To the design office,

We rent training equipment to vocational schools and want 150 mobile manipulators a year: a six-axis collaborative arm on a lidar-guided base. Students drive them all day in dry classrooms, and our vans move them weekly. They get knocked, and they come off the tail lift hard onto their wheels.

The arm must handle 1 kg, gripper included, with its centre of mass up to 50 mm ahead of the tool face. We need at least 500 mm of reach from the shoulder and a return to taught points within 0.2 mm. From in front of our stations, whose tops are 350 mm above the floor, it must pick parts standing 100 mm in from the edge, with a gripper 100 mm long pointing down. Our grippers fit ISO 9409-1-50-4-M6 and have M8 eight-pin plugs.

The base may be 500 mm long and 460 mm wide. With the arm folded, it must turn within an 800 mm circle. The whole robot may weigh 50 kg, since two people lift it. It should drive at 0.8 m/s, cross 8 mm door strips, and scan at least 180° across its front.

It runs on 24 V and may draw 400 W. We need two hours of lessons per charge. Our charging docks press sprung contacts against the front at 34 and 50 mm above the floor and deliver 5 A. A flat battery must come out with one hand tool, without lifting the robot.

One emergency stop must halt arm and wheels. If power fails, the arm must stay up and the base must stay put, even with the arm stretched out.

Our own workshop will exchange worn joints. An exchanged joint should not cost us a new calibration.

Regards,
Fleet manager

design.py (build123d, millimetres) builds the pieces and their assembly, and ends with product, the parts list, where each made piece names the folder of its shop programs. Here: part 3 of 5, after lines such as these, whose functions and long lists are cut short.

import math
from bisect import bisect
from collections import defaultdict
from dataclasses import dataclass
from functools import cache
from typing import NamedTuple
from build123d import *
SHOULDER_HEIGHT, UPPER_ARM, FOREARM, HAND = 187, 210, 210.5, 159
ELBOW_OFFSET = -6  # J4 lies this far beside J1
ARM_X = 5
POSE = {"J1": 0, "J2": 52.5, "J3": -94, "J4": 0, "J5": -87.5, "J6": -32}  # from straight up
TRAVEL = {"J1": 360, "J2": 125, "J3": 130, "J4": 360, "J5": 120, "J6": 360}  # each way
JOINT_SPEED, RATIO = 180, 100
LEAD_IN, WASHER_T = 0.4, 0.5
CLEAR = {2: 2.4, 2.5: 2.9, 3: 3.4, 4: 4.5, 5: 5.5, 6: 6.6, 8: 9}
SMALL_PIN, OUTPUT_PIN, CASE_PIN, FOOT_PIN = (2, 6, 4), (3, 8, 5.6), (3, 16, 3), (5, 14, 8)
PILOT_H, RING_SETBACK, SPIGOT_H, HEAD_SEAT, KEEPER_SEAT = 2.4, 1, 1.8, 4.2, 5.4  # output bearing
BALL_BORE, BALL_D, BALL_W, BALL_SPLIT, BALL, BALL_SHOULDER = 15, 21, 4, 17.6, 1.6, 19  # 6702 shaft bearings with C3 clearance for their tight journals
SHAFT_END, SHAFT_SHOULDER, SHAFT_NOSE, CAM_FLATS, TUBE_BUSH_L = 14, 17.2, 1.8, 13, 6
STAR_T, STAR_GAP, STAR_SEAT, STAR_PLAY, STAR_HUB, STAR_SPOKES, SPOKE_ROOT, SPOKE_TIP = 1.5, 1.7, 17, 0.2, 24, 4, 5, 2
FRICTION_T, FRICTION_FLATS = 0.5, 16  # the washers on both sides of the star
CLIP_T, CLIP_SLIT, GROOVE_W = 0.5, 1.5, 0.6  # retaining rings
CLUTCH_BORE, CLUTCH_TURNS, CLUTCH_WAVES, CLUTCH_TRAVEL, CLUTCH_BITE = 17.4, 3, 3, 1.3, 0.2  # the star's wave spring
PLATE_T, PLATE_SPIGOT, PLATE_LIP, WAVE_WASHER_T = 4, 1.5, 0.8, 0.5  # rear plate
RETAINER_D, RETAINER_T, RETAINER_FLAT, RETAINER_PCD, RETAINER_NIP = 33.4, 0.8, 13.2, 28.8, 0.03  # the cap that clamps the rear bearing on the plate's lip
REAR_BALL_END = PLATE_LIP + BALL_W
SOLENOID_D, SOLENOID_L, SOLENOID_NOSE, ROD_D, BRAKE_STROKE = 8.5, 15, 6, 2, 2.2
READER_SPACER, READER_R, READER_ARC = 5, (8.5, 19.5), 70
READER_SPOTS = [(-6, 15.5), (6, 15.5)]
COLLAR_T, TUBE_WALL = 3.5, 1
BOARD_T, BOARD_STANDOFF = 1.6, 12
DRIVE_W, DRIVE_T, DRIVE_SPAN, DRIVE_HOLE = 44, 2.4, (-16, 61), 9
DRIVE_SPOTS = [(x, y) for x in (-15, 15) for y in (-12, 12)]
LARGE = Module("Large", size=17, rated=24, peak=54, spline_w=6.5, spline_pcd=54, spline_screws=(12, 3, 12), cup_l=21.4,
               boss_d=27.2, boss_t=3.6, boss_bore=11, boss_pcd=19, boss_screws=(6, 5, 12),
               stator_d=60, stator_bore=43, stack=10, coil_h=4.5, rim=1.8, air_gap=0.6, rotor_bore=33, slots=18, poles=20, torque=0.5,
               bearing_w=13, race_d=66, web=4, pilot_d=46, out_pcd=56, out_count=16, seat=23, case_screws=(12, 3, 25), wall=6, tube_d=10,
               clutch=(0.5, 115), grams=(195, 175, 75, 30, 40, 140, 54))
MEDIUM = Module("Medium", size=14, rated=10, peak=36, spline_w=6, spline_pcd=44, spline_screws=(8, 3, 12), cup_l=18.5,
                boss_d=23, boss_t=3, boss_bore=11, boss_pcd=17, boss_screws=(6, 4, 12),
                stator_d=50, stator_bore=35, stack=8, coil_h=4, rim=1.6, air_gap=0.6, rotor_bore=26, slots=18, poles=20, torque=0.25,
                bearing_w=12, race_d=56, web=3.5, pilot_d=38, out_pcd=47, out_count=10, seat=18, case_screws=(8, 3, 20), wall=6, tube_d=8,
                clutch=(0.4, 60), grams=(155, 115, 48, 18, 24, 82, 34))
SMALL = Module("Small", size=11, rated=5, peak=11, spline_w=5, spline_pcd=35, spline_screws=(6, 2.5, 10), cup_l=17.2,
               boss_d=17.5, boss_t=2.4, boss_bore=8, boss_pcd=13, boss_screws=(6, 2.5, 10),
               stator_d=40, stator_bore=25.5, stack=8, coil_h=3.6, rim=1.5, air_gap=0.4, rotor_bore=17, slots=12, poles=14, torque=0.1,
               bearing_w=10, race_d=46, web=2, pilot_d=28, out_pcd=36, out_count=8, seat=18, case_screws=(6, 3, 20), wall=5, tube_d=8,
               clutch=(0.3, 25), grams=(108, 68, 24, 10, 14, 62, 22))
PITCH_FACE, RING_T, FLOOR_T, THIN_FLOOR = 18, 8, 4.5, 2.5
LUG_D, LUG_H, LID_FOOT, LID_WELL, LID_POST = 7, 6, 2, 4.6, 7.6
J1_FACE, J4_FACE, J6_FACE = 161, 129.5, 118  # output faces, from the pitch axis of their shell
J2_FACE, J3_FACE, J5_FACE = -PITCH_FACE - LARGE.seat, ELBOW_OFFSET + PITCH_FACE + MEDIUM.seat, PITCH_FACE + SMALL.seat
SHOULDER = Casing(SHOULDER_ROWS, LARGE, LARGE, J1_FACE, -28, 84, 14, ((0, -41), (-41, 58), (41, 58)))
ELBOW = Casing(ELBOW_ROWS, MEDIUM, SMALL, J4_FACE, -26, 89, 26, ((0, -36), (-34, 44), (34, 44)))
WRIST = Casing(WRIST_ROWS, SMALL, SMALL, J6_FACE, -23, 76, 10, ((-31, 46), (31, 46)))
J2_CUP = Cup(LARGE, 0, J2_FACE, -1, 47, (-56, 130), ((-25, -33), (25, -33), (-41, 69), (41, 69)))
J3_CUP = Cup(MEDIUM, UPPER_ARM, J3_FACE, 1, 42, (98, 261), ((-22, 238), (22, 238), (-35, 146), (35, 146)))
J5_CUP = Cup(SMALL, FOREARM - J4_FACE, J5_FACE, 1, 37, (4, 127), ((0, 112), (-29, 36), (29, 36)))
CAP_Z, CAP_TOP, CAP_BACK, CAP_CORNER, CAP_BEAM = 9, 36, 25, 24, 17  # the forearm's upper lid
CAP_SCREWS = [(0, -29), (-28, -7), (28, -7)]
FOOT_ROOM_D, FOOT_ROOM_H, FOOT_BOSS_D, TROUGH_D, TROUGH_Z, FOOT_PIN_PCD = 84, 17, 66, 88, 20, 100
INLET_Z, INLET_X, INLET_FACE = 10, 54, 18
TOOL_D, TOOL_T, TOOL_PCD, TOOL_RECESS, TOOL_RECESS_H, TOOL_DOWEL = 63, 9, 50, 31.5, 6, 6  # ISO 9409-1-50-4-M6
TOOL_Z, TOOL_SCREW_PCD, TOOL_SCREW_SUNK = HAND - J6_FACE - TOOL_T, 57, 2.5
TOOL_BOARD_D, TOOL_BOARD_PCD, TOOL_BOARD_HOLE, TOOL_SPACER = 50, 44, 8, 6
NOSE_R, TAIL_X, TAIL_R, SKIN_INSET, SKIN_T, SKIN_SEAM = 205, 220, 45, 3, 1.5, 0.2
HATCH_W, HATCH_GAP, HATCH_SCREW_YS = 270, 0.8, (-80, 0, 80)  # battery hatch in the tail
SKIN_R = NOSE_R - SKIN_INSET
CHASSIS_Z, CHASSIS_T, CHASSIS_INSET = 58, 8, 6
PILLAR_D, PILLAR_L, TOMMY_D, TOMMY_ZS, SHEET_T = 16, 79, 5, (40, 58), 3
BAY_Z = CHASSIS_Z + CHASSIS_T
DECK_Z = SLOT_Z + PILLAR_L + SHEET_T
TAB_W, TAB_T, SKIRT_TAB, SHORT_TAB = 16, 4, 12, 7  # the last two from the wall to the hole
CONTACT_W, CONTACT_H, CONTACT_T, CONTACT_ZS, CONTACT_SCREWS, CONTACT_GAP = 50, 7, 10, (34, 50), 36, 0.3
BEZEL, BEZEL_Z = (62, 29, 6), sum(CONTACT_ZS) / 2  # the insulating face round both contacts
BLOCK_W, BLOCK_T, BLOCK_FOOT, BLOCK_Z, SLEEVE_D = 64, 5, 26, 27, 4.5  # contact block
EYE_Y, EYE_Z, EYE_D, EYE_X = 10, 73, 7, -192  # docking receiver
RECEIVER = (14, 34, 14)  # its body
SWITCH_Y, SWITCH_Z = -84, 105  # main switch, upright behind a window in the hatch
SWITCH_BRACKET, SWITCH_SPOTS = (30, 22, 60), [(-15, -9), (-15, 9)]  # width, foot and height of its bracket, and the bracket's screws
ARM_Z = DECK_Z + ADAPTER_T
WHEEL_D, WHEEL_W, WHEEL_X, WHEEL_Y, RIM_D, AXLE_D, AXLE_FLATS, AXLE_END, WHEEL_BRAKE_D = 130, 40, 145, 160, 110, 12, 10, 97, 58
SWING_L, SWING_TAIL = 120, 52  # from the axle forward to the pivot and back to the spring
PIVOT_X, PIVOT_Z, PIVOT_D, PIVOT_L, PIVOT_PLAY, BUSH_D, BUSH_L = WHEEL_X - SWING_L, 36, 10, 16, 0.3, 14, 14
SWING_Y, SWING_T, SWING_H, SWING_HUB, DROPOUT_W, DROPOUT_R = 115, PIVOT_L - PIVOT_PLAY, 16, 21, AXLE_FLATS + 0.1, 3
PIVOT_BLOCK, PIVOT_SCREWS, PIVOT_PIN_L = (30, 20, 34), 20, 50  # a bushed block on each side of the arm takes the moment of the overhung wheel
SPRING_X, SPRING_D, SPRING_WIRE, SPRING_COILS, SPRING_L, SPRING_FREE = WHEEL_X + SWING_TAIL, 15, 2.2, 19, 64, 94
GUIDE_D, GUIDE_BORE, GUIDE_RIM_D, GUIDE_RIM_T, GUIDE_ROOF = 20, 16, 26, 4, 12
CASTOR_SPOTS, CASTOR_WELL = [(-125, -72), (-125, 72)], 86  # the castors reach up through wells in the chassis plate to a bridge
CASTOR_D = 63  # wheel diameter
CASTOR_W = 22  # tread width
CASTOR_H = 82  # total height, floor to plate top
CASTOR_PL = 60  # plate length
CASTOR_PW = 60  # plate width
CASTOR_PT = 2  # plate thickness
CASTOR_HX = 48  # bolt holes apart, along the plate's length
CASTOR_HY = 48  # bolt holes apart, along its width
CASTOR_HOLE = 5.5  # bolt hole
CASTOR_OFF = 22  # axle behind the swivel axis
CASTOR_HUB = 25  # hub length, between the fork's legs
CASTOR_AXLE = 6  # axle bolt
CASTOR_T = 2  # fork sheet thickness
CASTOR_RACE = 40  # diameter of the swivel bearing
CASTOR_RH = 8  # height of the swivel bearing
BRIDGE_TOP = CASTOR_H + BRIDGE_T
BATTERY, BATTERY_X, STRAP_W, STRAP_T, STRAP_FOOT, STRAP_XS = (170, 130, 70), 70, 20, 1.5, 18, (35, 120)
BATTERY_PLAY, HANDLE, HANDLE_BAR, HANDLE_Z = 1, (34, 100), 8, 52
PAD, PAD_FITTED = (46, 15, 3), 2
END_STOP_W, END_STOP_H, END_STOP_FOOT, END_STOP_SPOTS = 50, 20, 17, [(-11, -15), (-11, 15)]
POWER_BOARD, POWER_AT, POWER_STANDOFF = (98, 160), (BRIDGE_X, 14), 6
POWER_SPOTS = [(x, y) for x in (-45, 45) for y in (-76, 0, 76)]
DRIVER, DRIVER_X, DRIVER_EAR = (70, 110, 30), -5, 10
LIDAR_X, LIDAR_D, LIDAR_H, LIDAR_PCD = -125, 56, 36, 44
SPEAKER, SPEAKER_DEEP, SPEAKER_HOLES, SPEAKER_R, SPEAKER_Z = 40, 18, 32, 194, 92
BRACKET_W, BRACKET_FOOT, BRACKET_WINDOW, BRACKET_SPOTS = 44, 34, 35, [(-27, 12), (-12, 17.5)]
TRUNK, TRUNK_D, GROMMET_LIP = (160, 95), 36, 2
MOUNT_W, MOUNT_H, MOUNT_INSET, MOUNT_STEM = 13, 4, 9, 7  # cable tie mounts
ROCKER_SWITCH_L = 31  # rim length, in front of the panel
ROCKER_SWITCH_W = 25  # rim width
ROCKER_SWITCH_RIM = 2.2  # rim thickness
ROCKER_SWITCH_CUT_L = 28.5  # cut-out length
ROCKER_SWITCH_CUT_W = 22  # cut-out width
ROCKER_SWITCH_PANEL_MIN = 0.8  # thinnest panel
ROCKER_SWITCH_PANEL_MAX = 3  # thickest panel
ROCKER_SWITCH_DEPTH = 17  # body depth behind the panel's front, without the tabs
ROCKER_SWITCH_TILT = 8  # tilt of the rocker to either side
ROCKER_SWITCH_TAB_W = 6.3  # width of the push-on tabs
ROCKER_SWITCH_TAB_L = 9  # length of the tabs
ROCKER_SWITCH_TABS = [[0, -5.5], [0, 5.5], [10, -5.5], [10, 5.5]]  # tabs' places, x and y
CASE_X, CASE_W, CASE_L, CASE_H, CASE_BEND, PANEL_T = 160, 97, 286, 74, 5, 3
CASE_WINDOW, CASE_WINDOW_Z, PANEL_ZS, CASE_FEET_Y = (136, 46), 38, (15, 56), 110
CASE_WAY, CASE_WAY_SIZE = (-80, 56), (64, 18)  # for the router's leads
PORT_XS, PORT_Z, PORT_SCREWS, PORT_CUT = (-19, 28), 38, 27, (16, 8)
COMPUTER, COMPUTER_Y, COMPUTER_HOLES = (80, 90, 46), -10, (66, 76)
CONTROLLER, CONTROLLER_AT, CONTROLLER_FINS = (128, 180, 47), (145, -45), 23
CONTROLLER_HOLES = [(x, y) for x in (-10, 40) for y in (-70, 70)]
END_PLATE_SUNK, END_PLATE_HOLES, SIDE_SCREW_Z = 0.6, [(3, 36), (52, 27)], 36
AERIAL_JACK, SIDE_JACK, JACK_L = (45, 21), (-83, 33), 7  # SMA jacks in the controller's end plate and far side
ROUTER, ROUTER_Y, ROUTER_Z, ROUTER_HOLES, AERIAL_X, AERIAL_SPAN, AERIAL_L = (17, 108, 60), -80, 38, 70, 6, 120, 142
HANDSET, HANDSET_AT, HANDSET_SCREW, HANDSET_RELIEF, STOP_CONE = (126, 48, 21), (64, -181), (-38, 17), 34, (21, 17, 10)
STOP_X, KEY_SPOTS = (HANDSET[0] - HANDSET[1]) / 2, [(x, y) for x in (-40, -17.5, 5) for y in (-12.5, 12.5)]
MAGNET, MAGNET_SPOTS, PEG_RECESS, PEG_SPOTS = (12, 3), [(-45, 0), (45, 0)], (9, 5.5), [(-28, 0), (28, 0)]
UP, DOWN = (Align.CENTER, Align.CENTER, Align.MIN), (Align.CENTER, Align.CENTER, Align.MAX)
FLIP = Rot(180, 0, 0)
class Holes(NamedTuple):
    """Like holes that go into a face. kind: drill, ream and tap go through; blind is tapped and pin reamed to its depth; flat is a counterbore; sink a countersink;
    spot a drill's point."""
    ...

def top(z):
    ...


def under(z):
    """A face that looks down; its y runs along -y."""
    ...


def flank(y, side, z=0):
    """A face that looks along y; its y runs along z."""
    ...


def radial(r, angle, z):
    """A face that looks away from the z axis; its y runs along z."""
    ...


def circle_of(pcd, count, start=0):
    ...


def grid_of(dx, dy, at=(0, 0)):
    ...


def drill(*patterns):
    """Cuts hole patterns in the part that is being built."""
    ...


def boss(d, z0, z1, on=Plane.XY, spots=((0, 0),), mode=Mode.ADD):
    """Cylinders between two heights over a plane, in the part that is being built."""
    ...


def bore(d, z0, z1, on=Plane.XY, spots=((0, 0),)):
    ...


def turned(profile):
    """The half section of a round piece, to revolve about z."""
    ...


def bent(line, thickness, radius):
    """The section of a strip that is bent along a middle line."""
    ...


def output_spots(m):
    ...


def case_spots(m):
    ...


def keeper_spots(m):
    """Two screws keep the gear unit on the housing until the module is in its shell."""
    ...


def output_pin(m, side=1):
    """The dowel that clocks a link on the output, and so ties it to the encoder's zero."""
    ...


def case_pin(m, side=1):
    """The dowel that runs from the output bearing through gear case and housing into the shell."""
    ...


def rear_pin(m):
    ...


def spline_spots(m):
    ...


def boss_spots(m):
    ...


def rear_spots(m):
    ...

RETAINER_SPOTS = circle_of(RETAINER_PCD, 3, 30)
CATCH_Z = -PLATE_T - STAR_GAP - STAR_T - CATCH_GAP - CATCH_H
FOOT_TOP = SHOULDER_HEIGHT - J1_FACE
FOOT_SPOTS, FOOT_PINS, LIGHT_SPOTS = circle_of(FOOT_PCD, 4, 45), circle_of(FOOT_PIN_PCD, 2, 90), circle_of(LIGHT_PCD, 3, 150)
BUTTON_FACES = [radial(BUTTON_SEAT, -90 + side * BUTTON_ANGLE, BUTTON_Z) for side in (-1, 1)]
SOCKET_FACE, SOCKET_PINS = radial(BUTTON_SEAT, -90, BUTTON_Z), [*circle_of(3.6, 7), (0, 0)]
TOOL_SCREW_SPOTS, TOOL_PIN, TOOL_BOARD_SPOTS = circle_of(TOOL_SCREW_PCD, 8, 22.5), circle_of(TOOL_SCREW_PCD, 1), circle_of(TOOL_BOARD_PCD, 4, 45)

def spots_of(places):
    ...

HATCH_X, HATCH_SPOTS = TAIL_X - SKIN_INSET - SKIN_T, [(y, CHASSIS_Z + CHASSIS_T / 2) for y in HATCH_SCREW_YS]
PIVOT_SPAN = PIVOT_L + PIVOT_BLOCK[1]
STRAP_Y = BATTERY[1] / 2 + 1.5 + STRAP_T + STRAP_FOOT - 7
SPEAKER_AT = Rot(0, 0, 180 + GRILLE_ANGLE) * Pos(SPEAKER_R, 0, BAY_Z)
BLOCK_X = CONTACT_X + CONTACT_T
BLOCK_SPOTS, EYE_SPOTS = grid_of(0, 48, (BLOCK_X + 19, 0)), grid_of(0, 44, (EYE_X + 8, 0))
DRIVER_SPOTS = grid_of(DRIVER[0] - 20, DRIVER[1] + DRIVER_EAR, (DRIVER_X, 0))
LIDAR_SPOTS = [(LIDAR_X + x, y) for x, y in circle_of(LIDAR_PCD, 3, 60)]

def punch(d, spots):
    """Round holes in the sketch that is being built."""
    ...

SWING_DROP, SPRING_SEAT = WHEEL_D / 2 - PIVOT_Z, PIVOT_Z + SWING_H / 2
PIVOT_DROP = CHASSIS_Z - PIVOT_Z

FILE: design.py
def make_castor_plate():
    with BuildPart() as plate:
        with Locations((0, 0, -CASTOR_PT / 2)):
            Box(CASTOR_PL, CASTOR_PW, CASTOR_PT)
        fillet(plate.edges().filter_by(Axis.Z), 2.5 * CASTOR_PT)
        with GridLocations(CASTOR_HX, CASTOR_HY, 2, 2):
            Hole(CASTOR_HOLE / 2)
        with Locations((0, 0, -CASTOR_PT)):  # upper ball race
            Cone(0.36 * CASTOR_RACE, 0.46 * CASTOR_RACE, 0.45 * CASTOR_RH, rotation=(180, 0, 0), align=(Align.CENTER, Align.CENTER, Align.MIN))
        floor = CASTOR_PT + CASTOR_RH + CASTOR_T
        boss(CASTOR_AXLE + 2, -floor - 0.2, -CASTOR_PT)  # king pin, riveted under the fork
        with Locations((0, 0, -floor - 0.2)):
            Cone(0.8 * CASTOR_AXLE + 1, 0.6 * CASTOR_AXLE, 0.3 * CASTOR_AXLE, rotation=(180, 0, 0), align=(Align.CENTER, Align.CENTER, Align.MIN))
        Cylinder(0.8 * CASTOR_AXLE, CASTOR_PT, mode=Mode.SUBTRACT)  # the pin's head lies sunk in the plate
    return plate.part


def make_castor_fork():
    top, axle = -CASTOR_PT - CASTOR_RH, CASTOR_D / 2 - CASTOR_H
    with BuildPart() as fork:
        with BuildSketch(Plane.YZ):  # bent sheet: a crown and two legs
            with Locations((0, top - CASTOR_H)):
                RectangleRounded(CASTOR_HUB + 2 * CASTOR_T, 2 * CASTOR_H, 2.5 * CASTOR_T)
                RectangleRounded(CASTOR_HUB, 2 * CASTOR_H - 2 * CASTOR_T, 1.5 * CASTOR_T, mode=Mode.SUBTRACT)
        extrude(amount=2 * CASTOR_D, both=True)
        with BuildSketch(Plane.XZ):  # outline from the side
            with Locations((-CASTOR_OFF, axle)):
                Circle(1.3 * CASTOR_AXLE)
            with Locations((0, top - CASTOR_RH / 2)):
                Rectangle(CASTOR_RACE, CASTOR_RH)
            make_hull()
        extrude(amount=CASTOR_D, both=True, mode=Mode.INTERSECT)
        with Locations((0, 0, top)):  # lower ball race
            Cone(CASTOR_RACE / 2, 0.46 * CASTOR_RACE, 0.5 * CASTOR_RH, align=(Align.CENTER, Align.CENTER, Align.MIN))
        with Locations((0, 0, top)):
            Cylinder(CASTOR_AXLE / 2 + 1.1, 3 * CASTOR_RH, mode=Mode.SUBTRACT)
        with Locations(Location((-CASTOR_OFF, 0, axle), (90, 0, 0))):
            Cylinder(CASTOR_AXLE / 2, CASTOR_HUB + 2 * CASTOR_T + 1.6 * CASTOR_AXLE)
        for side in (-1, 1):  # bolt head and nut
            with BuildSketch(Plane((-CASTOR_OFF, side * (CASTOR_HUB / 2 + CASTOR_T), axle), (1, 0, 0), (0, side, 0))):
                RegularPolygon(0.8 * CASTOR_AXLE, 6, major_radius=False)
            extrude(amount=0.65 * CASTOR_AXLE)
    return fork.part


def make_castor_wheel():
    with BuildPart() as wheel:
        with Locations(Location((-CASTOR_OFF, 0, CASTOR_D / 2 - CASTOR_H), (90, 0, 0))):
            Cylinder(CASTOR_D / 2, CASTOR_W)
        fillet(wheel.edges().filter_by(GeomType.CIRCLE), 0.26 * CASTOR_W)
        for side in (-1, 1):
            with Locations(Location((-CASTOR_OFF, side * CASTOR_W / 2, CASTOR_D / 2 - CASTOR_H), (90, 0, 0))):
                Cylinder(0.38 * CASTOR_D, 0.06 * CASTOR_W, mode=Mode.SUBTRACT)  # the rim lies in from the tread
                Cylinder(0.33 * CASTOR_D, 0.6 * CASTOR_W, mode=Mode.SUBTRACT)
        with Locations(Location((-CASTOR_OFF, 0, CASTOR_D / 2 - CASTOR_H), (90, 0, 0))):
            Cylinder(0.9 * CASTOR_AXLE + 2, CASTOR_HUB - 0.4)
            Cylinder(CASTOR_AXLE / 2 + 0.1, 2 * CASTOR_HUB, mode=Mode.SUBTRACT)
    return wheel.part


# ================================================================ Equipment in the base
STRAP_HALF = [(STRAP_Y + 7, STRAP_T / 2), (BATTERY[1] / 2 + 1.5 + STRAP_T / 2, STRAP_T / 2), (BATTERY[1] / 2 + 1.5 + STRAP_T / 2, BATTERY[2] + BATTERY_PLAY + STRAP_T / 2)]
STRAP_LINE = [(-x, y) for x, y in STRAP_HALF] + STRAP_HALF[::-1]


@cache
def make_battery_strap():
    with BuildPart() as strap:
        extrude(Plane.XZ * bent(STRAP_LINE, STRAP_T, STRAP_T), STRAP_W / 2, both=True)
        bore(CLEAR[4], 0, STRAP_T, spots=grid_of(2 * STRAP_Y, 0))
    return strap.part


END_STOP_LINE = [(-END_STOP_FOOT, STRAP_T / 2), (-STRAP_T / 2, STRAP_T / 2), (-STRAP_T / 2, END_STOP_H)]


@cache
def make_battery_stop():
    with BuildPart() as angle:
        extrude(Plane.XZ * bent(END_STOP_LINE, STRAP_T, STRAP_T), END_STOP_W / 2, both=True)
        bore(CLEAR[4], 0, STRAP_T, spots=END_STOP_SPOTS)
    return angle.part


SWITCH_LINE = [(-SWITCH_BRACKET[1], STRAP_T / 2), (-STRAP_T / 2, STRAP_T / 2), (-STRAP_T / 2, SWITCH_BRACKET[2])]


@cache
def make_switch_bracket():
    """Carries the main switch, so that the hatch comes off without its live wires."""
    with BuildPart() as bracket:
        extrude(Plane.XZ * bent(SWITCH_LINE, STRAP_T, STRAP_T), SWITCH_BRACKET[0] / 2, both=True)
        bore(CLEAR[4], 0, STRAP_T, spots=SWITCH_SPOTS)
        with BuildSketch(Plane.YZ):
            with Locations((0, SWITCH_Z - BAY_Z)):
                Rectangle(ROCKER_SWITCH_CUT_W, ROCKER_SWITCH_CUT_L)
        extrude(amount=-STRAP_T, mode=Mode.SUBTRACT)
    return bracket.part


KEEPER_X = BATTERY_X + BATTERY[0] / 2 + PAD_FITTED
KEEPER_LINE = [(x, z) for x, zs in ((STRAP_T / 2, (END_STOP_H, STRAP_T / 2)), (HATCH_X - KEEPER_X - STRAP_T / 2, (STRAP_T / 2, END_STOP_H))) for z in zs]


@cache
def make_battery_keeper():
    """Welded to the hatch: it clamps the battery against its stop, and with the hatch off the battery slides freely under its straps."""
    with BuildPart() as keeper:
        extrude(Plane.XZ * bent(KEEPER_LINE, STRAP_T, STRAP_T), END_STOP_W / 2, both=True)
    return keeper.part


@cache
def make_battery_pad():
    """Drawn free; the hatch's screws squeeze it by a third."""
    with BuildPart() as pad:
        Box(*PAD, align=UP)
    return pad.part


@cache
def make_power_board():
    with BuildPart() as board:
        with BuildSketch():
            RectangleRounded(*POWER_BOARD, 3)
            punch(3.2, POWER_SPOTS)
        extrude(amount=BOARD_T)
    return board.part


# Sockets of the bought units, each with its standard and its place
MOUTHS = {"USB-A": (13, 6, 12), "USB-C": (9, 3.4, 7), "HDMI": (15, 5.6, 9), "RJ45": (11.9, 6.9, 13), "barrel": (6, 6, 10), "Micro-Fit 2x5": (16.4, 7.4, 6),
          "Mini-Fit 2x4": (18.4, 10, 10), "XT30": (10.6, 5.6, 6), "JST PH 2": (6.2, 4.8, 5), "JST PH 4": (10.2, 4.8, 5), "pluggable 5.08 2": (10.6, 8.6, 8),
          "pluggable 3.81 5": (20.2, 7.4, 6), "JST XH 2": (7.6, 6, 6), "M8 8": (6.5, 6.5, 7), "XT60": (16, 8.4, 8)}


def port(kind, face, x, y):
    return kind, face.location * Pos(x, y)


DRIVER_LEFT, DRIVER_RIGHT = (flank(side * DRIVER[1] / 2, side) for side in (-1, 1))
DRIVER_END = radial(DRIVER[0] / 2, 180, 0)
DRIVER_PORTS = {name: port(kind, face, x, 19) for name, kind, face, x in (
    ("left", "Micro-Fit 2x5", DRIVER_END, 42), ("supply", "XT30", DRIVER_LEFT, -2), ("dock", "JST PH 4", DRIVER_LEFT, 14), ("speaker", "JST PH 2", DRIVER_LEFT, 27),
    ("right", "Micro-Fit 2x5", DRIVER_END, -42), ("release", "JST XH 2", DRIVER_RIGHT, 1), ("USB", "USB-C", DRIVER_RIGHT, -16))}
BATTERY_PORTS = {"pack": port("XT60", radial(BATTERY[0] / 2, 0, 0), 40, 28)}
COMPUTER_FRONT, COMPUTER_BACK = (flank(side * COMPUTER[1] / 2, side) for side in (-1, 1))
COMPUTER_PORTS = {"USB": port("USB-A", COMPUTER_FRONT, PORT_XS[0], PORT_Z), "HDMI": port("HDMI", COMPUTER_FRONT, PORT_XS[1], PORT_Z),
                  "LAN": port("RJ45", COMPUTER_BACK, 30, 12), "lidar": port("USB-A", COMPUTER_BACK, 10, 30), "wheels": port("USB-A", COMPUTER_BACK, -10, 30),
                  "supply": port("barrel", COMPUTER_BACK, -30, 30)}
CONTROLLER_PORTS = {name: port(kind, flank(CONTROLLER[1] / 2, 1), x, 24) for name, kind, x in (
    ("arm", "Mini-Fit 2x4", 40), ("supply", "pluggable 5.08 2", 14), ("stop", "pluggable 3.81 5", -8), ("LAN", "RJ45", -30), ("handset", "M8 8", -50))}
ROUTER_PORTS = {name: port(kind, radial(0, 180, 0), x, CASE_WAY[1] - ROUTER_Z) for name, kind, x in (("computer", "RJ45", 20), ("controller", "RJ45", 0), ("supply", "barrel", -20))}


def sockets(ports):
    """Sinks sockets into the unit that is being built."""
    for kind, place in ports.values():
        with Locations(place):
            Box(*MOUTHS[kind], align=DOWN, mode=Mode.SUBTRACT)


@cache
def make_battery():
    with BuildPart() as pack:
        Box(*BATTERY, align=UP)
        fillet(pack.edges(), 3)
        with BuildSketch(top(HANDLE_Z)):
            with Locations((BATTERY[0] / 2, 0)):
                RectangleRounded(2 * HANDLE[0], HANDLE[1], HANDLE_BAR + 4)
                RectangleRounded(2 * (HANDLE[0] - HANDLE_BAR), HANDLE[1] - 2 * HANDLE_BAR, 4, mode=Mode.SUBTRACT)
        extrude(amount=HANDLE_BAR / 2, both=True)
        sockets(BATTERY_PORTS)
        boss(4.4, -MOUTHS["XT60"][2], 0, Plane(BATTERY_PORTS["pack"][1]), grid_of(7.2, 0))  # its contacts
    return pack.part


@cache
def make_tie_mount(stem=0):
    with BuildPart() as mount:
        Box(MOUNT_W, MOUNT_W, 1.2, align=UP)
        Box(5, 7, MOUNT_H, align=UP)
        with Locations((0, 0, 1.2)):
            Box(5, 3.4, 1.6, align=UP, mode=Mode.SUBTRACT)
        if stem:
            Cylinder(TOMMY_D / 2 + 0.05, stem, align=DOWN)  # without its barbs
    return mount.part


@cache
def make_wheel_driver():
    length, width, height = DRIVER
    with BuildPart() as driver:
        Box(*DRIVER, align=UP)
        Box(length, width + 2 * DRIVER_EAR, 2, align=UP)
        with Locations((0, 0, height)), GridLocations(6, 0, 10, 1):
            Box(3, width, 4, align=DOWN, mode=Mode.SUBTRACT)
        bore(CLEAR[4], 0, 2, spots=[(x - DRIVER_X, y) for x, y in DRIVER_SPOTS])
        sockets(DRIVER_PORTS)
    return driver.part


CONTACT_HOLES = [Holes(top(CONTACT_T), grid_of(CONTACT_SCREWS, 0), 3, 6, "blind")]


@cache
def make_contact():
    """z = 0 is the face that meets the dock."""
    with BuildPart() as strip:
        with BuildSketch():
            RectangleRounded(CONTACT_W, CONTACT_H, 1.5)
        extrude(amount=CONTACT_T)
        drill(*CONTACT_HOLES)
    return strip.part


@cache
def make_contact_block():
    """Hangs under the chassis plate and insulates the charging contacts; their screws clamp through brass sleeves. Its face lies flush in the skirt."""
    with BuildPart() as block:
        with BuildSketch(Plane.YZ):
            with Locations((0, BEZEL_Z - CHASSIS_Z)):
                RectangleRounded(*BEZEL)
            with Locations(*[(0, z - CHASSIS_Z) for z in CONTACT_ZS]):
                RectangleRounded(CONTACT_W + 2 * CONTACT_GAP, CONTACT_H + 2 * CONTACT_GAP, 1.5, mode=Mode.SUBTRACT)
        extrude(amount=-CONTACT_T)
        boss(2 * SKIN_R, -CHASSIS_Z, 0, spots=[(-BLOCK_X, 0)], mode=Mode.INTERSECT)
        Box(BLOCK_T, BLOCK_W, CHASSIS_Z - BLOCK_Z, align=(Align.MIN, Align.CENTER, Align.MAX))
        Box(BLOCK_FOOT, BLOCK_W, 4, align=(Align.MIN, Align.CENTER, Align.MAX))
        with BuildSketch(*[Plane.XZ.offset(y) for y in (-BLOCK_W / 2, BLOCK_W / 2 - 3)]):
            Polygon((BLOCK_T, -4), (BLOCK_T, BLOCK_Z - CHASSIS_Z), (BLOCK_FOOT, -4), align=None)
        extrude(amount=3)
        bore(CLEAR[4], -4, 0, spots=[(x - BLOCK_X, y) for x, y in BLOCK_SPOTS])
        bore(SLEEVE_D + 0.3, 0, BLOCK_T, Plane.YZ, [(y, z - CHASSIS_Z) for z in CONTACT_ZS for y, _ in grid_of(CONTACT_SCREWS, 0)])
    return block.part


@cache
def make_dock_receiver():
    with BuildPart() as receiver:
        Box(*RECEIVER, align=(Align.MIN, Align.CENTER, Align.MIN))
        with Locations((8, 0)):
            Box(10, 52, 2, align=UP)
        boss(5, -3, 0, Plane.YZ, grid_of(2 * EYE_Y, 0, (0, EYE_Z - BAY_Z)))
        bore(CLEAR[3], 0, 2, spots=[(x - EYE_X, y) for x, y in EYE_SPOTS])
    return receiver.part


SPEAKER_FACE = Plane((-STRAP_T, 0, SPEAKER_Z - BAY_Z), (0, -1, 0), (-1, 0, 0))
BRACKET_LINE = [(-BRACKET_FOOT, STRAP_T / 2), (-STRAP_T / 2, STRAP_T / 2), (-STRAP_T / 2, SPEAKER_Z - BAY_Z + SPEAKER / 2 + 2)]
BRACKET_WELL = spots_of([SPEAKER_AT.inverse() * Pos(CASTOR_SPOTS[0])])
BRACKET_HOLES = Holes(SPEAKER_FACE, grid_of(SPEAKER_HOLES, SPEAKER_HOLES), CLEAR[3], STRAP_T)


@cache
def make_speaker_bracket():
    with BuildPart() as bracket:
        extrude(Plane.XZ * bent(BRACKET_LINE, STRAP_T, STRAP_T), BRACKET_W / 2, both=True)
        bore(CLEAR[3], 0, STRAP_T, spots=BRACKET_SPOTS)
        bore(CASTOR_WELL, 0, STRAP_T, spots=BRACKET_WELL)
        bore(BRACKET_WINDOW, -STRAP_T, 0, SPEAKER_FACE)
        drill(BRACKET_HOLES)
    return bracket.part


@cache
def make_speaker():
    with BuildPart() as speaker:
        with BuildSketch():
            RectangleRounded(SPEAKER, SPEAKER, 4)
            punch(3.2, grid_of(SPEAKER_HOLES, SPEAKER_HOLES))
        extrude(amount=2)
        revolve(turned([(0, 2), (SPEAKER - 3, 2), (22, 10), (26, 10), (26, SPEAKER_DEEP), (0, SPEAKER_DEEP)]), Axis.Z)
        revolve(turned([(0, 0), (SPEAKER - 6, 0), (12, 6), (0, 4)]), Axis.Z, mode=Mode.SUBTRACT)
    return speaker.part

def make_rocker_switch_housing():
    with BuildPart() as housing:
        with Locations((0, 0, ROCKER_SWITCH_RIM / 2)):
            Box(ROCKER_SWITCH_L, ROCKER_SWITCH_W, ROCKER_SWITCH_RIM)
        fillet(housing.edges().filter_by(Axis.Z), 1)
        chamfer(housing.faces().sort_by(Axis.Z)[-1].edges(), 0.5)
        with Locations((0, 0, -ROCKER_SWITCH_DEPTH / 2)):
            Box(ROCKER_SWITCH_CUT_L - 0.3, ROCKER_SWITCH_CUT_W - 0.3, ROCKER_SWITCH_DEPTH)
        with BuildSketch(Plane.XZ):  # snap wedges at both ends; their slopes take every panel thickness
            end = ROCKER_SWITCH_CUT_L / 2 - 0.2
            Polygon((end, -ROCKER_SWITCH_PANEL_MIN), (end + 0.75, -ROCKER_SWITCH_PANEL_MAX - 0.4), (end, -ROCKER_SWITCH_DEPTH * 0.65), align=None)
            mirror(about=Plane.YZ)
        extrude(amount=ROCKER_SWITCH_CUT_W * 0.22, both=True)
        with Locations((0, 0, -2.5 - ROCKER_SWITCH_L / 10)):  # well for the rocker
            Box(ROCKER_SWITCH_CUT_L - 2.3, ROCKER_SWITCH_CUT_W - 1.7, ROCKER_SWITCH_L, align=(Align.CENTER, Align.CENTER, Align.MIN), mode=Mode.SUBTRACT)
        with Locations(Location((0, 0, ROCKER_SWITCH_RIM / 2), (90, 0, 0))):
            Cylinder(0.65, ROCKER_SWITCH_CUT_W - 0.8, mode=Mode.SUBTRACT)  # the rocker's pivots snap in here
        with Locations(*[(x, y, -ROCKER_SWITCH_DEPTH - ROCKER_SWITCH_TAB_L / 2) for x, y in ROCKER_SWITCH_TABS]):
            Box(0.8, ROCKER_SWITCH_TAB_W, ROCKER_SWITCH_TAB_L)
        with Locations(*[Location((x, y, -ROCKER_SWITCH_DEPTH - ROCKER_SWITCH_TAB_L * 0.6), (0, 90, 0)) for x, y in ROCKER_SWITCH_TABS]):
            Cylinder(ROCKER_SWITCH_TAB_W / 7, 2, mode=Mode.SUBTRACT)
    return housing.part


def make_rocker_switch_rocker():
    r, slope = ROCKER_SWITCH_CUT_L / 2 - 1.3, math.tan(math.radians(ROCKER_SWITCH_TILT))
    top = ROCKER_SWITCH_RIM / 2 + 0.3  # height of the V's bottom above the pivot
    with BuildPart() as level:
        with BuildSketch(Plane.XZ):
            Circle(r)
            Polygon((0, top), (r, top + r * slope), (r, -2), (-r, -2), (-r, top + r * slope), align=None, mode=Mode.INTERSECT)
        extrude(amount=ROCKER_SWITCH_CUT_W / 2 - 1, both=True)
        with Locations(Location((0, 0, 0), (90, 0, 0))):
            Cylinder(0.6, ROCKER_SWITCH_CUT_W - 0.9)
        with BuildSketch(Plane(Location((0.55 * r, 0, top + 0.55 * r * slope), (0, -ROCKER_SWITCH_TILT, 0)))):
            Rectangle(r * 0.4, 0.6)  # I: on
        extrude(amount=-0.2, mode=Mode.SUBTRACT)
        with BuildSketch(Plane(Location((-0.55 * r, 0, top + 0.55 * r * slope), (0, ROCKER_SWITCH_TILT, 0)))):
            Circle(r * 0.2)  # O: off
            Circle(r * 0.2 - 0.5, mode=Mode.SUBTRACT)
        extrude(amount=-0.2, mode=Mode.SUBTRACT)
    with BuildPart() as rocker:  # drawn off, its O end pressed
        with Locations(Location((0, 0, ROCKER_SWITCH_RIM / 2), (0, -ROCKER_SWITCH_TILT, 0))):
            add(level.part)
    return rocker.part


@cache
def make_lidar():
    with BuildPart() as lidar:
        revolve(turned([(0, 0), (LIDAR_D, 0), (LIDAR_D, 14, 1), (LIDAR_D - 8, 14), (LIDAR_D - 11, LIDAR_H, 2), (0, LIDAR_H)]), Axis.Z)
        bore(3, 0, 7, spots=[(x - LIDAR_X, y) for x, y in LIDAR_SPOTS])
    return lidar.part


# ================================================================ Equipment on the deck
CASE_LINE = [(side * (CASE_W - SKIN_T) / 2, z) for side, z in ((-1, 0), (-1, CASE_H - SKIN_T / 2), (1, CASE_H - SKIN_T / 2), (1, 0))]
PANEL_SPOTS = [(side * (CASE_W / 2 - SKIN_T - SHORT_TAB), z) for side in (-1, 1) for z in PANEL_ZS]
CONTROLLER_SPOTS = [(CONTROLLER_AT[0] - CASE_X + x, CONTROLLER_AT[1] + y) for x, y in CONTROLLER_HOLES]
ROUTER_SPOTS = grid_of(ROUTER_HOLES, 0, (ROUTER_Y, ROUTER_Z))


@cache
def make_case_cover():
    with BuildPart() as cover:
        extrude(Plane.XZ * bent(CASE_LINE, SKIN_T, CASE_BEND), CASE_L / 2, both=True)
        with BuildSketch(Plane.YZ):
            with Locations((0, CASE_WINDOW_Z)):
                RectangleRounded(*CASE_WINDOW, 4)
        extrude(amount=-CASE_W, mode=Mode.SUBTRACT)
        with BuildSketch(Plane.YZ):
            with Locations(CASE_WAY):
                RectangleRounded(*CASE_WAY_SIZE, 3)
        extrude(amount=CASE_W, mode=Mode.SUBTRACT)
        bore(CLEAR[4], CASE_H - SKIN_T, CASE_H, spots=CONTROLLER_SPOTS)
        bore(TRUNK_D, CASE_H - SKIN_T, CASE_H, spots=[(TRUNK[0] - CASE_X, TRUNK[1])])
        bore(CLEAR[3], 0, CASE_W, Plane.YZ, ROUTER_SPOTS)
    return cover.part


@cache
def make_case_panel(ports):
    with BuildPart() as panel:
        with BuildSketch() as outline:
            Rectangle(CASE_W, CASE_H, align=(Align.CENTER, Align.MIN))
            fillet(outline.vertices().group_by(Axis.Y)[-1], CASE_BEND + SKIN_T)
            punch(CLEAR[4], PANEL_SPOTS)
            for x in ports:
                with Locations((x, PORT_Z)):
                    RectangleRounded(*PORT_CUT, 1.5, mode=Mode.SUBTRACT)
                punch(CLEAR[3], grid_of(PORT_SCREWS, 0, (x, PORT_Z)))
        extrude(amount=PANEL_T)
    return panel.part


@cache
def make_panel_socket(width, height):
    """The moulded end of an extension lead; z = 0 lies on the back of the panel."""
    with BuildPart() as socket:
        with BuildSketch():
            SlotCenterToCenter(PORT_SCREWS, 9)
            punch(3, grid_of(PORT_SCREWS, 0))
        extrude(amount=-6)
        Box(19, 11, 22, align=DOWN)
        Box(width + 1, height + 1, PANEL_T, align=UP)
        with Locations((0, 0, PANEL_T)):
            Box(width, height, 6, align=DOWN, mode=Mode.SUBTRACT)
        with Locations((0, 0.5, -3)):
            Box(width - 2, 1.6, 5, align=UP)
    return socket.part


@cache
def make_computer():
    with BuildPart() as case:
        Box(*COMPUTER, align=UP)
        fillet(case.edges().filter_by(Axis.Y), 3)
        with Locations((0, 0, COMPUTER[2])), GridLocations(5, 0, 12, 1):
            Box(2.5, COMPUTER[1], 3, align=DOWN, mode=Mode.SUBTRACT)
        bore(3, 0, 7, spots=grid_of(*COMPUTER_HOLES))
        sockets(COMPUTER_PORTS)
    return case.part


def sunk_heads(face, spots, d):
    """Cross-head screws that lie sunk in the bought unit that is being built."""
    bore(d + 0.6, -1.5, 0, face, spots)
    boss(d, -1.5, -0.2, face, spots)
    with Locations(*[face.location * Pos(x, y) * Rot(0, 0, angle) for x, y in spots for angle in (45, 135)]):
        Box(0.6 * d, 0.15 * d, 1, align=DOWN, mode=Mode.SUBTRACT)


@cache
def make_controller():
    width, length, height = CONTROLLER
    with BuildPart() as case:
        Box(*CONTROLLER, align=UP)
        fillet(case.edges().filter_by(Axis.Y), 3)
        with Locations((0, 0, 0), (0, 0, height)), GridLocations(4.8, 0, CONTROLLER_FINS, 1):
            Box(2.6, length, 6, mode=Mode.SUBTRACT)
        boss(9, 0, 4, spots=CONTROLLER_HOLES)
        bore(4, 0, 8, spots=CONTROLLER_HOLES)
        for side in (-1, 1):
            end = flank(side * length / 2, side, height / 2)
            with BuildSketch(end):
                RectangleRounded(width - 4, height - 9, 2)
            extrude(amount=-END_PLATE_SUNK, mode=Mode.SUBTRACT)
            sunk_heads(end.offset(-END_PLATE_SUNK), grid_of(width - 14, height - 18), 4.5)
            sunk_heads(radial(width / 2, 90 + 90 * side, SIDE_SCREW_Z), [(0, 0)], 3.5)
        bore(2, -3, 0, flank(-length / 2, -1), END_PLATE_HOLES)
        sockets(CONTROLLER_PORTS)
    return case.part


@cache
def make_aerial_jack():
    """SMA bulkhead jack with its nut."""
    with BuildPart() as jack:
        with BuildSketch():
            RegularPolygon(4, 6, major_radius=False)
        extrude(amount=2)
        boss(6.3, 0, JACK_L)
        bore(4.6, JACK_L - 2, JACK_L)
    return jack.part


@cache
def make_stub_aerial():
    """Folded along the controller's end plate."""
    with BuildPart() as aerial:
        boss(8, JACK_L, JACK_L + 7)
        with Locations(Location((5, 0, JACK_L + 5), (0, -90, 0))):
            Cone(4.6, 3.2, 48, align=UP)
        fillet(aerial.edges().filter_by(GeomType.CIRCLE).sort_by(Axis.X)[0], 2.5)
    return aerial.part


@cache
def make_router():
    """x = 0 lies on the case; the two aerials stand on knuckles at its ends."""
    height = ROUTER[2]
    with BuildPart() as router:
        Box(*ROUTER, align=(Align.MIN, Align.CENTER, Align.CENTER))
        fillet(router.edges().filter_by(Axis.X), 4)
        boss(7, -AERIAL_SPAN / 2, AERIAL_SPAN / 2, Plane.XZ, [(AERIAL_X, 4 - height / 2)])
        with Locations(*[(AERIAL_X, y, -4 - height / 2) for y in (-AERIAL_SPAN / 2, AERIAL_SPAN / 2)]):
            Cone(5.5, 3.8, AERIAL_L, align=UP)
        fillet(router.edges().filter_by(GeomType.CIRCLE).group_by(Axis.Z)[-1], 3)
        bore(3, 0, 8, Plane.YZ, grid_of(ROUTER_HOLES, 0))
        sockets(ROUTER_PORTS)
    return router.part


@cache
def make_handset():
    length, width, height = HANDSET
    with BuildPart() as case:
        with BuildSketch() as outline:
            with Locations((STOP_X, 0)):
                Circle(width / 2)
                Rectangle(length - width / 2, width, align=(Align.MAX, Align.CENTER))
            fillet(outline.vertices().group_by(Axis.X)[0], 8)
        extrude(amount=height)
        fillet(case.edges().filter_by(Plane.XY), 2)
        with Locations((STOP_X, 0, height)):
            Cone(*STOP_CONE, align=UP)
        with Locations(radial(length / 2 - 1, 0, height / 2)):
            Cone(4.5, 3.2, HANDSET_RELIEF + 1, align=UP)  # bend relief
        sunk_heads(flank(-width / 2, -1), [HANDSET_SCREW], 3)
        bore(MAGNET[0] + 0.1, 0, MAGNET[1], spots=MAGNET_SPOTS)
        drill(Holes(under(0), PEG_SPOTS, *PEG_RECESS, "flat"), Holes(under(0), PEG_SPOTS, PEG_RECESS[0] + 2, 1, "sink"))
    return case.part


@cache
def make_handset_magnet():
    with BuildPart() as magnet:
        boss(MAGNET[0], 0, MAGNET[1])
        chamfer(magnet.edges().filter_by(GeomType.CIRCLE), 0.2)
    return magnet.part


@cache
def make_handset_key():
    with BuildPart() as key:
        revolve(turned([(0, 0), (18, 0), (18, 1.5, 0.8), (0, 1.5)]), Axis.Z)
    return key.part


@cache
def make_stop_collar():
    with BuildPart() as collar:
        revolve(turned([(0, 0), (36, 0), (36, 2.5), (26, 6), (0, 6)]), Axis.Z)
    return collar.part


@cache
def make_stop_button():
    with BuildPart() as button:
        revolve(turned([(0, 0), (20, 0), (20, 2), (31, 2), (31, 17, 2), (0, 17)]), Axis.Z)
        bore(3, 9, 17, spots=circle_of(32.4, 12))  # grip for the twist release
    return button.part


# ================================================================ Where every copy lies, and the order in which it is fitted
X, Y, Z = Vector(1, 0, 0), Vector(0, 1, 0), Vector(0, 0, 1)
PLACES, BODIES = defaultdict(list), defaultdict(list, base=[])
SIDES, QUARTER = (("left", -1), ("right", 1)), Rot(0, 0, 90)
MOUNTS, MARKS = {}, {}
ORDER, JOINS, JOINTS, COUPLES, DRIVES, STOPS, SPRINGS = [], [], [], [], [], [], []


def point(frame, *at):
    return [round(v, 3) for v in (frame * Pos(*at)).position]


def heading(frame, way):
    return [round(v, 6) for v in (frame * Pos(way)).position - frame.position]


def joint(name, kind, on, moves, frame, way=Z, **more):
    JOINTS.append({"name": name, "type": kind, "on": on, "moves": moves, "at": point(frame, 0, 0, 0), "axis": heading(frame, way), **more})


class Bench:
    """A sub-assembly; places and ways are given in its own frame."""

    def __init__(self, name, frame=Location(), body="base"):
        self.name, self.frame, self.body, self.steps = name, frame, body, []

    def copy(self, piece, at=Location(), body=None):
        PLACES[piece].append(self.frame * at)
        BODIES[body or self.body].append(name := f"{piece}-{len(PLACES[piece])}")
        return name

    def put(self, copies, way=Z, travel=100):
        self.steps.append({"put": list(copies), **({"from": heading(self.frame, way), "travel": travel} if self.steps else {})})
        return copies

    def fit(self, piece, at=Location(), way=Z, travel=100, body=None, **joins):
        """One copy; a keyword names a join and the copy that it is joined to."""
        name, = self.put([self.copy(piece, at, body)], way, travel)
        JOINS.extend([name, other, how] for how, other in joins.items())
        return name

    def screw(self, piece, face, spots, body=None, travel=30):
        """Screws, spacers or standoffs that seat on a face."""
        return self.put([self.copy(piece, face.location * Pos(x, y), body) for x, y in spots], face.z_dir, travel)

    def dowel(self, pin, face, spots, into, body=None):
        JOINS.extend([name, into, "press"] for name in self.screw("Dowel {}x{}".format(*pin), face.offset(-pin[2]), spots, body))

    def mount(self, name, at, on):
        """Sticks a tie mount on a copy; the bundle will run along its y."""
        MOUNTS[name] = self.fit("Tie mount", at, Plane(at).z_dir, 40, glue=on), self.frame * at

    def mark(self, name):
        """Names the last step, for the harnesses that are laid after it."""
        MARKS[name] = self.steps[-1]["put"][0]

    def by_way_of(self, *moves):
        """The last step comes in by several straight moves, given from its place outward."""
        self.steps[-1] = {"put": self.steps[-1]["put"], "path": [heading(self.frame, move) for move in moves]}

    def done(self):
        ORDER.append({"group": self.name, "steps": self.steps})
        return ["@" + self.name]


def build_module(axis, m, frame, case, output):
    """One joint module: its housing belongs to the body case, its output flange to the body output."""
    size, rotor, star, pin, plate = m.name, f"{axis} rotor", f"{axis} star", f"{axis} brake", m.plate_z + PLATE_T
    main = next(j for j in JOINTS if j["name"] == axis)
    sense = round(Vector(main["axis"]).dot(Vector(heading(frame, Z)))) * (1 if main["on"] == case else -1)

    shaft = Bench(f"{axis} shaft", frame, rotor)
    spindle = shaft.fit(f"{size} motor shaft")
    magnets = shaft.fit(f"{size} rotor", glue=spindle)
    shaft.fit(f"Tube bush {m.tube_d}", Pos(0, 0, m.shaft_end - TUBE_BUSH_L), press=spindle)
    spring = shaft.fit(f"{size} clutch spring", Pos(0, 0, m.rotor_end - CLUTCH_BITE))
    clutch = [shaft.fit("Friction washer", Pos(0, 0, m.star_z - FRICTION_T)), shaft.fit(f"{size} brake star", Pos(0, 0, m.star_z) * Rot(0, 0, 180 / STAR_SPOKES), body=star)]
    shaft.fit("Friction washer", Pos(0, 0, m.star_z + STAR_T))
    shaft.fit("Retaining ring", Pos(0, 0, m.clip_z), snap=spindle)

    def ball_bearing(bench, z, way):
        inner, _ = bench.put([bench.copy("Ball bearing inner ring", Pos(0, 0, z), rotor), bench.copy("Ball bearing outer ring", Pos(0, 0, z), case)], way)
        JOINS.append([inner, spindle, "press"])

    ball_bearing(shaft, m.shoulder_z - BALL_W, -Z)

    brake = Bench(f"{axis} solenoid", frame * Pos(*m.brake_spot, plate), case)
    solenoid, plunger = brake.put([brake.copy("Brake solenoid"), brake.copy("Brake plunger", body=pin)])
    brake.fit("Brake catch", Pos(0, 0, CATCH_Z), -Z, body=pin)

    turn = Rot(0, 0, sense * POSE[axis])
    gear = Bench(f"{axis} output", frame * turn, output)
    outer, flange, _ = gear.put([gear.copy(f"{size} output bearing outer ring", turn.inverse(), case), gear.copy(f"{size} output bearing inner ring"),
                                 gear.copy(f"{size} lip seal", Pos(0, 0, RING_SETBACK), case)])
    gear.dowel(OUTPUT_PIN, under(0), output_pin(m), flange)
    gear.dowel(CASE_PIN, Plane(turn.inverse()).offset(m.bearing_w), case_pin(m), outer, case)
    cup = gear.fit(f"{size} flexspline")
    gear.fit(f"{size} cable tube")
    gear.screw("Screw M{1}x{2}".format(*m.boss_screws), top(m.web + m.boss_t + COLLAR_T), boss_spots(m), travel=100)

    unit = Bench(f"{axis} gear unit", frame, case)
    unit.fit(f"{size} gear case")
    unit.fit(f"{size} circular spline")
    unit.screw("Screw M{1}x{2}".format(*m.spline_screws), under(m.web_z), spline_spots(m))
    unit.put(gear.done(), -Z)

    module = Bench(f"{axis} module", frame, case)
    housing = module.fit(f"{size} module housing")
    stator, _ = module.put([module.copy(f"{size} stator"), module.copy(f"{size} windings")])
    JOINS.append([stator, housing, "glue"])
    module.dowel(SMALL_PIN, top(m.end_z), rear_pin(m), housing)
    module.fit("Wave washer", Pos(0, 0, m.motor_z - BALL_W))
    module.put(shaft.done())
    module.fit(f"{size} rear plate", Pos(0, 0, m.plate_z))
    module.screw("Screw M2.5x8", top(plate), rear_spots(m))
    ball_bearing(module, m.plate_z + PLATE_LIP, Z)  # the shaft's nose stands on the press's anvil
    module.fit("Bearing cap", Pos(0, 0, m.plate_z + REAR_BALL_END))
    module.screw("Screw M2x5", top(m.plate_z + REAR_BALL_END + RETAINER_T), RETAINER_SPOTS)
    module.put(brake.done())
    cam = module.fit(f"{size} wave generator", way=-Z, body=rotor, press=spindle)
    module.fit("Cam retaining ring", Pos(0, 0, m.spline_z - CLIP_T), -Z, body=rotor, snap=spindle)
    module.put(unit.done(), -Z)
    module.screw("Screw M3x16" if m is LARGE else "Screw M3x12", under(KEEPER_SEAT), keeper_spots(m))
    module.fit("Motor encoder ring", Pos(0, 0, m.plate_z), body=rotor)
    module.screw("Spacer 5", top(plate), READER_SPOTS)
    module.fit("Encoder reader", Pos(0, 0, plate + READER_SPACER))
    module.screw("Screw M2x10", top(plate + READER_SPACER + BOARD_T), READER_SPOTS)
    module.fit(f"Output encoder ring {m.tube_d}", Pos(0, 0, m.plate_z), body=output)

    joint(rotor, "hinge", case, rotor, frame * Pos(0, 0, m.stack_z))
    joint(star, "hinge", rotor, star, frame * Pos(0, 0, m.star_z), holds_by=clutch)
    SPRINGS.append({"copy": spring, "from": [rotor, point(frame, 0, 0, m.rotor_end)], "to": [rotor, point(frame, 0, 0, m.star_z - FRICTION_T)]})
    joint(pin, "slide", case, pin, brake.frame, range=[0, BRAKE_STROKE])
    COUPLES.append({"follows": rotor, "drive": axis, "ratio": -RATIO * sense, "between": [cam, cup], "unit": True})
    DRIVES.append({"joint": axis, "by": [stator, magnets], "rated": m.rated, "peak": m.peak, "speed": JOINT_SPEED, "brake": True})
    STOPS.extend({"joint": pin, "at": end, "between": [plunger, solenoid]} for end in (0, BRAKE_STROKE))
    return module.done()


def pitch_place(c):
    return Pos(0, PITCH_FACE + c.pitch.seat, 0) * Rot(90, 0, 0)


def roll_place(c):
    return Pos(0, 0, c.roll_face) * Rot(0, 180, 0)


def board_place(c):
    return pitch_place(c) * Pos(0, 0, c.pitch.plate_z + PLATE_T + BOARD_STANDOFF)


def build_casing(name, c, frame, pitch, roll):
    """A shell with its two modules and their drive board; pitch and roll name the axis and the body on its output."""
    shell = Bench(name, frame, name)
    shell.fit(f"{name.capitalize()} shell")
    for m, place, way, (axis, output) in ((c.pitch, pitch_place(c), Y, pitch), (c.roll, roll_place(c), Z, roll)):
        shell.put(build_module(axis, m, frame * place, name, output), way, 120)
        shell.screw("Screw M{1}x{2}".format(*m.case_screws), Plane(place * under(HEAD_SEAT).location), case_spots(m), travel=45)
    board = Plane(board_place(c))
    shell.screw("Standoff M2.5x12", board.offset(-BOARD_STANDOFF), DRIVE_SPOTS, travel=50)
    drive = shell.fit("Drive board", board.location, -Y)
    shell.screw("Screw M2.5x6", board.offset(DRIVE_T), DRIVE_SPOTS)
    shell.fit("Drive board grommet", board.location, -Y, snap=drive)
    shell.mark(name)
    return shell.done()


FOOT_AT = Pos(ARM_X, 0, ARM_Z)
J1_AT = FOOT_AT * Pos(0, 0, SHOULDER_HEIGHT) * Rot(0, 0, POSE["J1"])
SHOULDER_AT, UPPER_AT = J1_AT * FLIP, J1_AT * Rot(0, POSE["J2"], 0)
ELBOW_AT = UPPER_AT * Pos(0, ELBOW_OFFSET, UPPER_ARM) * Rot(0, POSE["J3"], 0)
FORE_AT = ELBOW_AT * Pos(0, 0, J4_FACE) * Rot(0, 0, POSE["J4"])
WRIST_AT = FORE_AT * Pos(0, 0, FOREARM - J4_FACE) * Rot(0, POSE["J5"], 0)
FLANGE_AT = WRIST_AT * Pos(0, 0, J6_FACE) * Rot(0, 0, POSE["J6"])
LINKS = ["base", "shoulder", "upper arm", "elbow", "forearm", "wrist", "flange"]


def cup_mount(cup, toward):
    return flank(cup.rim, cup.side, cup.z + toward * (cup.r - MOUNT_INSET)).location


def build_arm():
    centres = [FOOT_AT * Pos(0, 0, FOOT_TOP), UPPER_AT * Pos(0, J2_FACE), ELBOW_AT * Pos(0, J3_FACE - ELBOW_OFFSET), FORE_AT, WRIST_AT * Pos(0, J5_FACE), FLANGE_AT]
    for (axis, angle), on, moves, frame, way in zip(POSE.items(), LINKS, LINKS[1:], centres, (Z, Y, Y, Z, Y, Z)):
        # The arm's own ranges; zones set in the controller keep it off the deck's equipment
        joint(axis, "hinge", on, moves, frame, way, range=[-TRAVEL[axis] - angle, TRAVEL[axis] - angle])
    shoulder = build_casing("shoulder", SHOULDER, SHOULDER_AT, ("J2", "upper arm"), ("J1", "base"))
    elbow = build_casing("elbow", ELBOW, ELBOW_AT, ("J3", "upper arm"), ("J4", "forearm"))
    wrist = build_casing("wrist", WRIST, WRIST_AT, ("J5", "forearm"), ("J6", "flange"))

    arm = Bench("arm", FOOT_AT)
    foot = arm.fit("Foot")
    arm.fit("Cable gland", radial(INLET_X, 0, INLET_Z).location, X)
    arm.screw("Nylon washer M2", top(TROUGH_Z), LIGHT_SPOTS)
    arm.fit("Ring light board", Pos(0, 0, TROUGH_Z + WASHER_T))
    arm.screw("Screw M2x6", top(TROUGH_Z + WASHER_T + BOARD_T), LIGHT_SPOTS)
    arm.mark("light")
    arm.fit("Lamp ring", glue=foot)
    arm.put(shoulder)
    arm.screw("Screw M3x10", under(FOOT_TOP - FLOOR_T), output_spots(LARGE), travel=40)
    arm.mark("foot")

    arm.frame, arm.body = UPPER_AT, "upper arm"
    link = arm.fit("Upper arm shell", way=-Y, travel=130)
    arm.mount("J2", cup_mount(J2_CUP, 1), link)
    arm.mount("J3", cup_mount(J3_CUP, -1), link)
    arm.screw("Screw M3x10", flank(J2_CUP.rim, -1), output_spots(LARGE))
    arm.put(elbow, -Y)
    arm.screw("Screw M3x10", flank(J3_CUP.rim, 1, J3_CUP.z), output_spots(MEDIUM))
    arm.mark("upper arm")

    arm.frame, arm.body = FORE_AT, "forearm"
    arm.mount("J5", cup_mount(J5_CUP, -1), arm.fit("Forearm shell"))
    arm.screw("Screw M3x10", top(FLOOR_T), output_spots(SMALL))
    arm.by_way_of(22 * Z, -70 * Y)
    arm.fit("Forearm upper lid", way=-Y)
    arm.screw("Screw M2x6", top(CAP_Z + 0.3 + LID_FOOT), CAP_SCREWS)
    arm.put(wrist, -Y)
    arm.screw("Screw M3x6", flank(J5_FACE + THIN_FLOOR, 1, J5_CUP.z), output_spots(SMALL))
    arm.mark("forearm")

    arm.frame, arm.body = FLANGE_AT, "flange"
    arm.fit("Flange carrier")
    arm.screw("Screw M3x6", top(THIN_FLOOR), output_spots(SMALL), travel=45)
    arm.screw("Spacer 6", top(THIN_FLOOR), TOOL_BOARD_SPOTS, travel=45)
    arm.fit("Tool board grommet", Pos(0, 0, THIN_FLOOR + TOOL_SPACER), snap=arm.fit("Tool board", Pos(0, 0, THIN_FLOOR + TOOL_SPACER)))
    arm.screw("Nylon washer M2", top(THIN_FLOOR + TOOL_SPACER + BOARD_T), TOOL_BOARD_SPOTS, travel=45)
    arm.screw("Screw M2x10", top(THIN_FLOOR + TOOL_SPACER + BOARD_T + WASHER_T), TOOL_BOARD_SPOTS, travel=45)

    for name, face in zip(("free-drive button", "point button"), BUTTON_FACES):
        barrel, cap = arm.put([arm.copy("Button body", face.location), arm.copy("Button cap", face.location, name)], face.z_dir)
        joint(name, "slide", "flange", name, FLANGE_AT * face.location, -Z, range=[0, 1.5])
        STOPS.append({"joint": name, "at": 1.5, "between": [cap, barrel]})
    arm.fit("Tool socket", SOCKET_FACE.location, SOCKET_FACE.z_dir)
    arm.fit("Tool socket nut", SOCKET_FACE.location, SOCKET_FACE.z_dir)
    arm.mark("flange")
    face = Bench("tool face", FLANGE_AT * Pos(0, 0, TOOL_Z), "flange")
    face.dowel(SMALL_PIN, under(0), TOOL_PIN, face.fit("Tool flange"))
    arm.put(face.done())
    arm.screw("Screw M2x12", top(TOOL_Z + TOOL_T - TOOL_SCREW_SUNK), TOOL_SCREW_SPOTS)

    for arm.body, arm.frame, piece, rim, side, spots in (
            ("wrist", WRIST_AT, "Wrist lid", WRIST.rim, -1, WRIST.lid_screws), ("forearm", FORE_AT, "Forearm side lid", J5_CUP.rim, 1, J5_CUP.lid_screws),
            ("elbow", ELBOW_AT, "Elbow lid", ELBOW.rim, -1, ELBOW.lid_screws), ("upper arm", UPPER_AT, "Upper arm upper lid", J3_CUP.rim, 1, J3_CUP.lid_screws),
            ("upper arm", UPPER_AT, "Upper arm lower lid", J2_CUP.rim, -1, J2_CUP.lid_screws),
            ("shoulder", SHOULDER_AT, "Shoulder lid", SHOULDER.rim, -1, SHOULDER.lid_screws)):
        arm.fit(piece, way=side * Y)
        arm.screw("Screw M2x6", flank(rim + side * LID_FOOT, side), spots, travel=40)
    return arm.done()


def swing_angle(x, start, end):
    """How far a point, x along from the pivot and start above it, turns until it is end above it."""
    return round(math.degrees(math.asin(end / math.hypot(x, start)) - math.atan2(start, x)), 2)


def build_wheel(base, name, side):
    """A hub motor on its sprung swing arm; side is the sign of its y."""
    swing, upright = f"{name} suspension", Rot(90, 0, 0)
    arm_at, hub_at = Pos(WHEEL_X, side * SWING_Y, WHEEL_D / 2), Pos(WHEEL_X, side * WHEEL_Y, WHEEL_D / 2) * Rot(side * 90, 0, 0)
    pivot_at, seat = Pos(PIVOT_X, side * SWING_Y, PIVOT_Z), Pos(SPRING_X, side * SWING_Y, SPRING_SEAT)
    motor = Bench(f"{name} hub motor", hub_at, swing)
    stator, rim, tyre = motor.put([motor.copy("Hub motor stator"), motor.copy("Hub motor rim", body=f"{name} wheel"), motor.copy("Hub motor tyre", body=f"{name} wheel")])
    motor.fit("Axle nut", Pos(0, 0, WHEEL_Y - SWING_Y + SWING_T / 2))
    unit = Bench(f"{name} wheel unit", body=swing)
    lever = unit.fit("Swing arm", arm_at * upright)
    unit.fit("Pivot pin", pivot_at * upright, Y, press=lever)
    for place, way in (("outer", side), ("inner", -side)):
        bearing = Bench(f"{name} {place} pivot block", pivot_at, "base")
        block = bearing.fit("Pivot block", Pos(0, way * PIVOT_SPAN / 2) * upright * FLIP)
        bearing.fit("Pivot bush", flank(way * PIVOT_L / 2, way).location, -way * Y, press=block)
        unit.put(bearing.done(), way * Y, 40)
    unit.put(motor.done(), -Z, 130)
    guide = base.fit("Spring guide", Pos(SPRING_X, side * SWING_Y, CHASSIS_Z), -Z, press="Chassis plate-1")
    spring = base.fit("Wheel spring", seat, -Z)
    base.put(unit.done(), -Z)
    base.screw("Screw M6x20", top(BAY_Z), grid_of(PIVOT_SCREWS, PIVOT_SPAN, (PIVOT_X, side * SWING_Y)), travel=100)
    bolt = base.fit("Stop bolt", seat * Pos(0, 0, -SWING_H) * FLIP, -Z)

    bump = -swing_angle(SWING_L + SWING_TAIL + GUIDE_RIM_D / 2 - 0.3, PIVOT_DROP - GUIDE_RIM_T, SWING_H / 2)
    joint(swing, "hinge", "base", swing, pivot_at, -Y, range=[0, bump])
    joint(f"{name} wheel", "hinge", swing, f"{name} wheel", Pos(hub_at.position), -Y)
    STOPS.extend([{"joint": swing, "at": bump, "between": [lever, guide]}, {"joint": swing, "at": 0, "between": [lever, bolt]}])
    SPRINGS.append({"copy": spring, "from": [swing, point(seat, 0, 0, 0)], "to": ["base", point(seat, 0, 0, SPRING_L)]})
    DRIVES.append({"joint": f"{name} wheel", "by": [stator, rim], "rated": 5, "peak": 12, "speed": 820, "brake": True})
    return [f"{name} wheel", tyre]


def build_castor(base, k, spot):
    at, fork, wheel = Pos(*spot, CASTOR_H) * Rot(0, 0, 180), f"castor {k} swivel", f"castor {k} wheel"
    *_, tyre = base.put([base.copy("Castor plate", at), base.copy("Castor fork", at, fork), base.copy("Castor wheel", at, wheel)], -Z)
    base.screw("Screw M5x8", Plane(at * under(-CASTOR_PT).location), grid_of(CASTOR_HX, CASTOR_HY), travel=100)
    joint(fork, "hinge", "base", fork, at * Pos(0, 0, -CASTOR_PT - CASTOR_RH))
    joint(wheel, "hinge", fork, wheel, at * Pos(-CASTOR_OFF, 0, CASTOR_D / 2 - CASTOR_H), Y)
    return [wheel, tyre]


def weld_tabs(bench, wall, piece, places):
    for place in places:
        bench.fit(piece, place, Plane(place).z_dir, 60, weld=wall)


CASE_AT = Pos(CASE_X, 0, DECK_Z)
CONTROLLER_PLACE, COMPUTER_PLACE = Pos(*CONTROLLER_AT, DECK_Z + CASE_H), CASE_AT * Pos(0, COMPUTER_Y)
ROUTER_PLACE, HANDSET_PLACE = CASE_AT * Pos(CASE_W / 2, ROUTER_Y, ROUTER_Z), Pos(*HANDSET_AT, DECK_Z)
SWITCH_PLACE, POWER_PLACE = radial(HATCH_X - HATCH_GAP, 0, SWITCH_Z).location * Pos(SWITCH_Y, 0) * QUARTER, Pos(*POWER_AT, BRIDGE_TOP + POWER_STANDOFF)
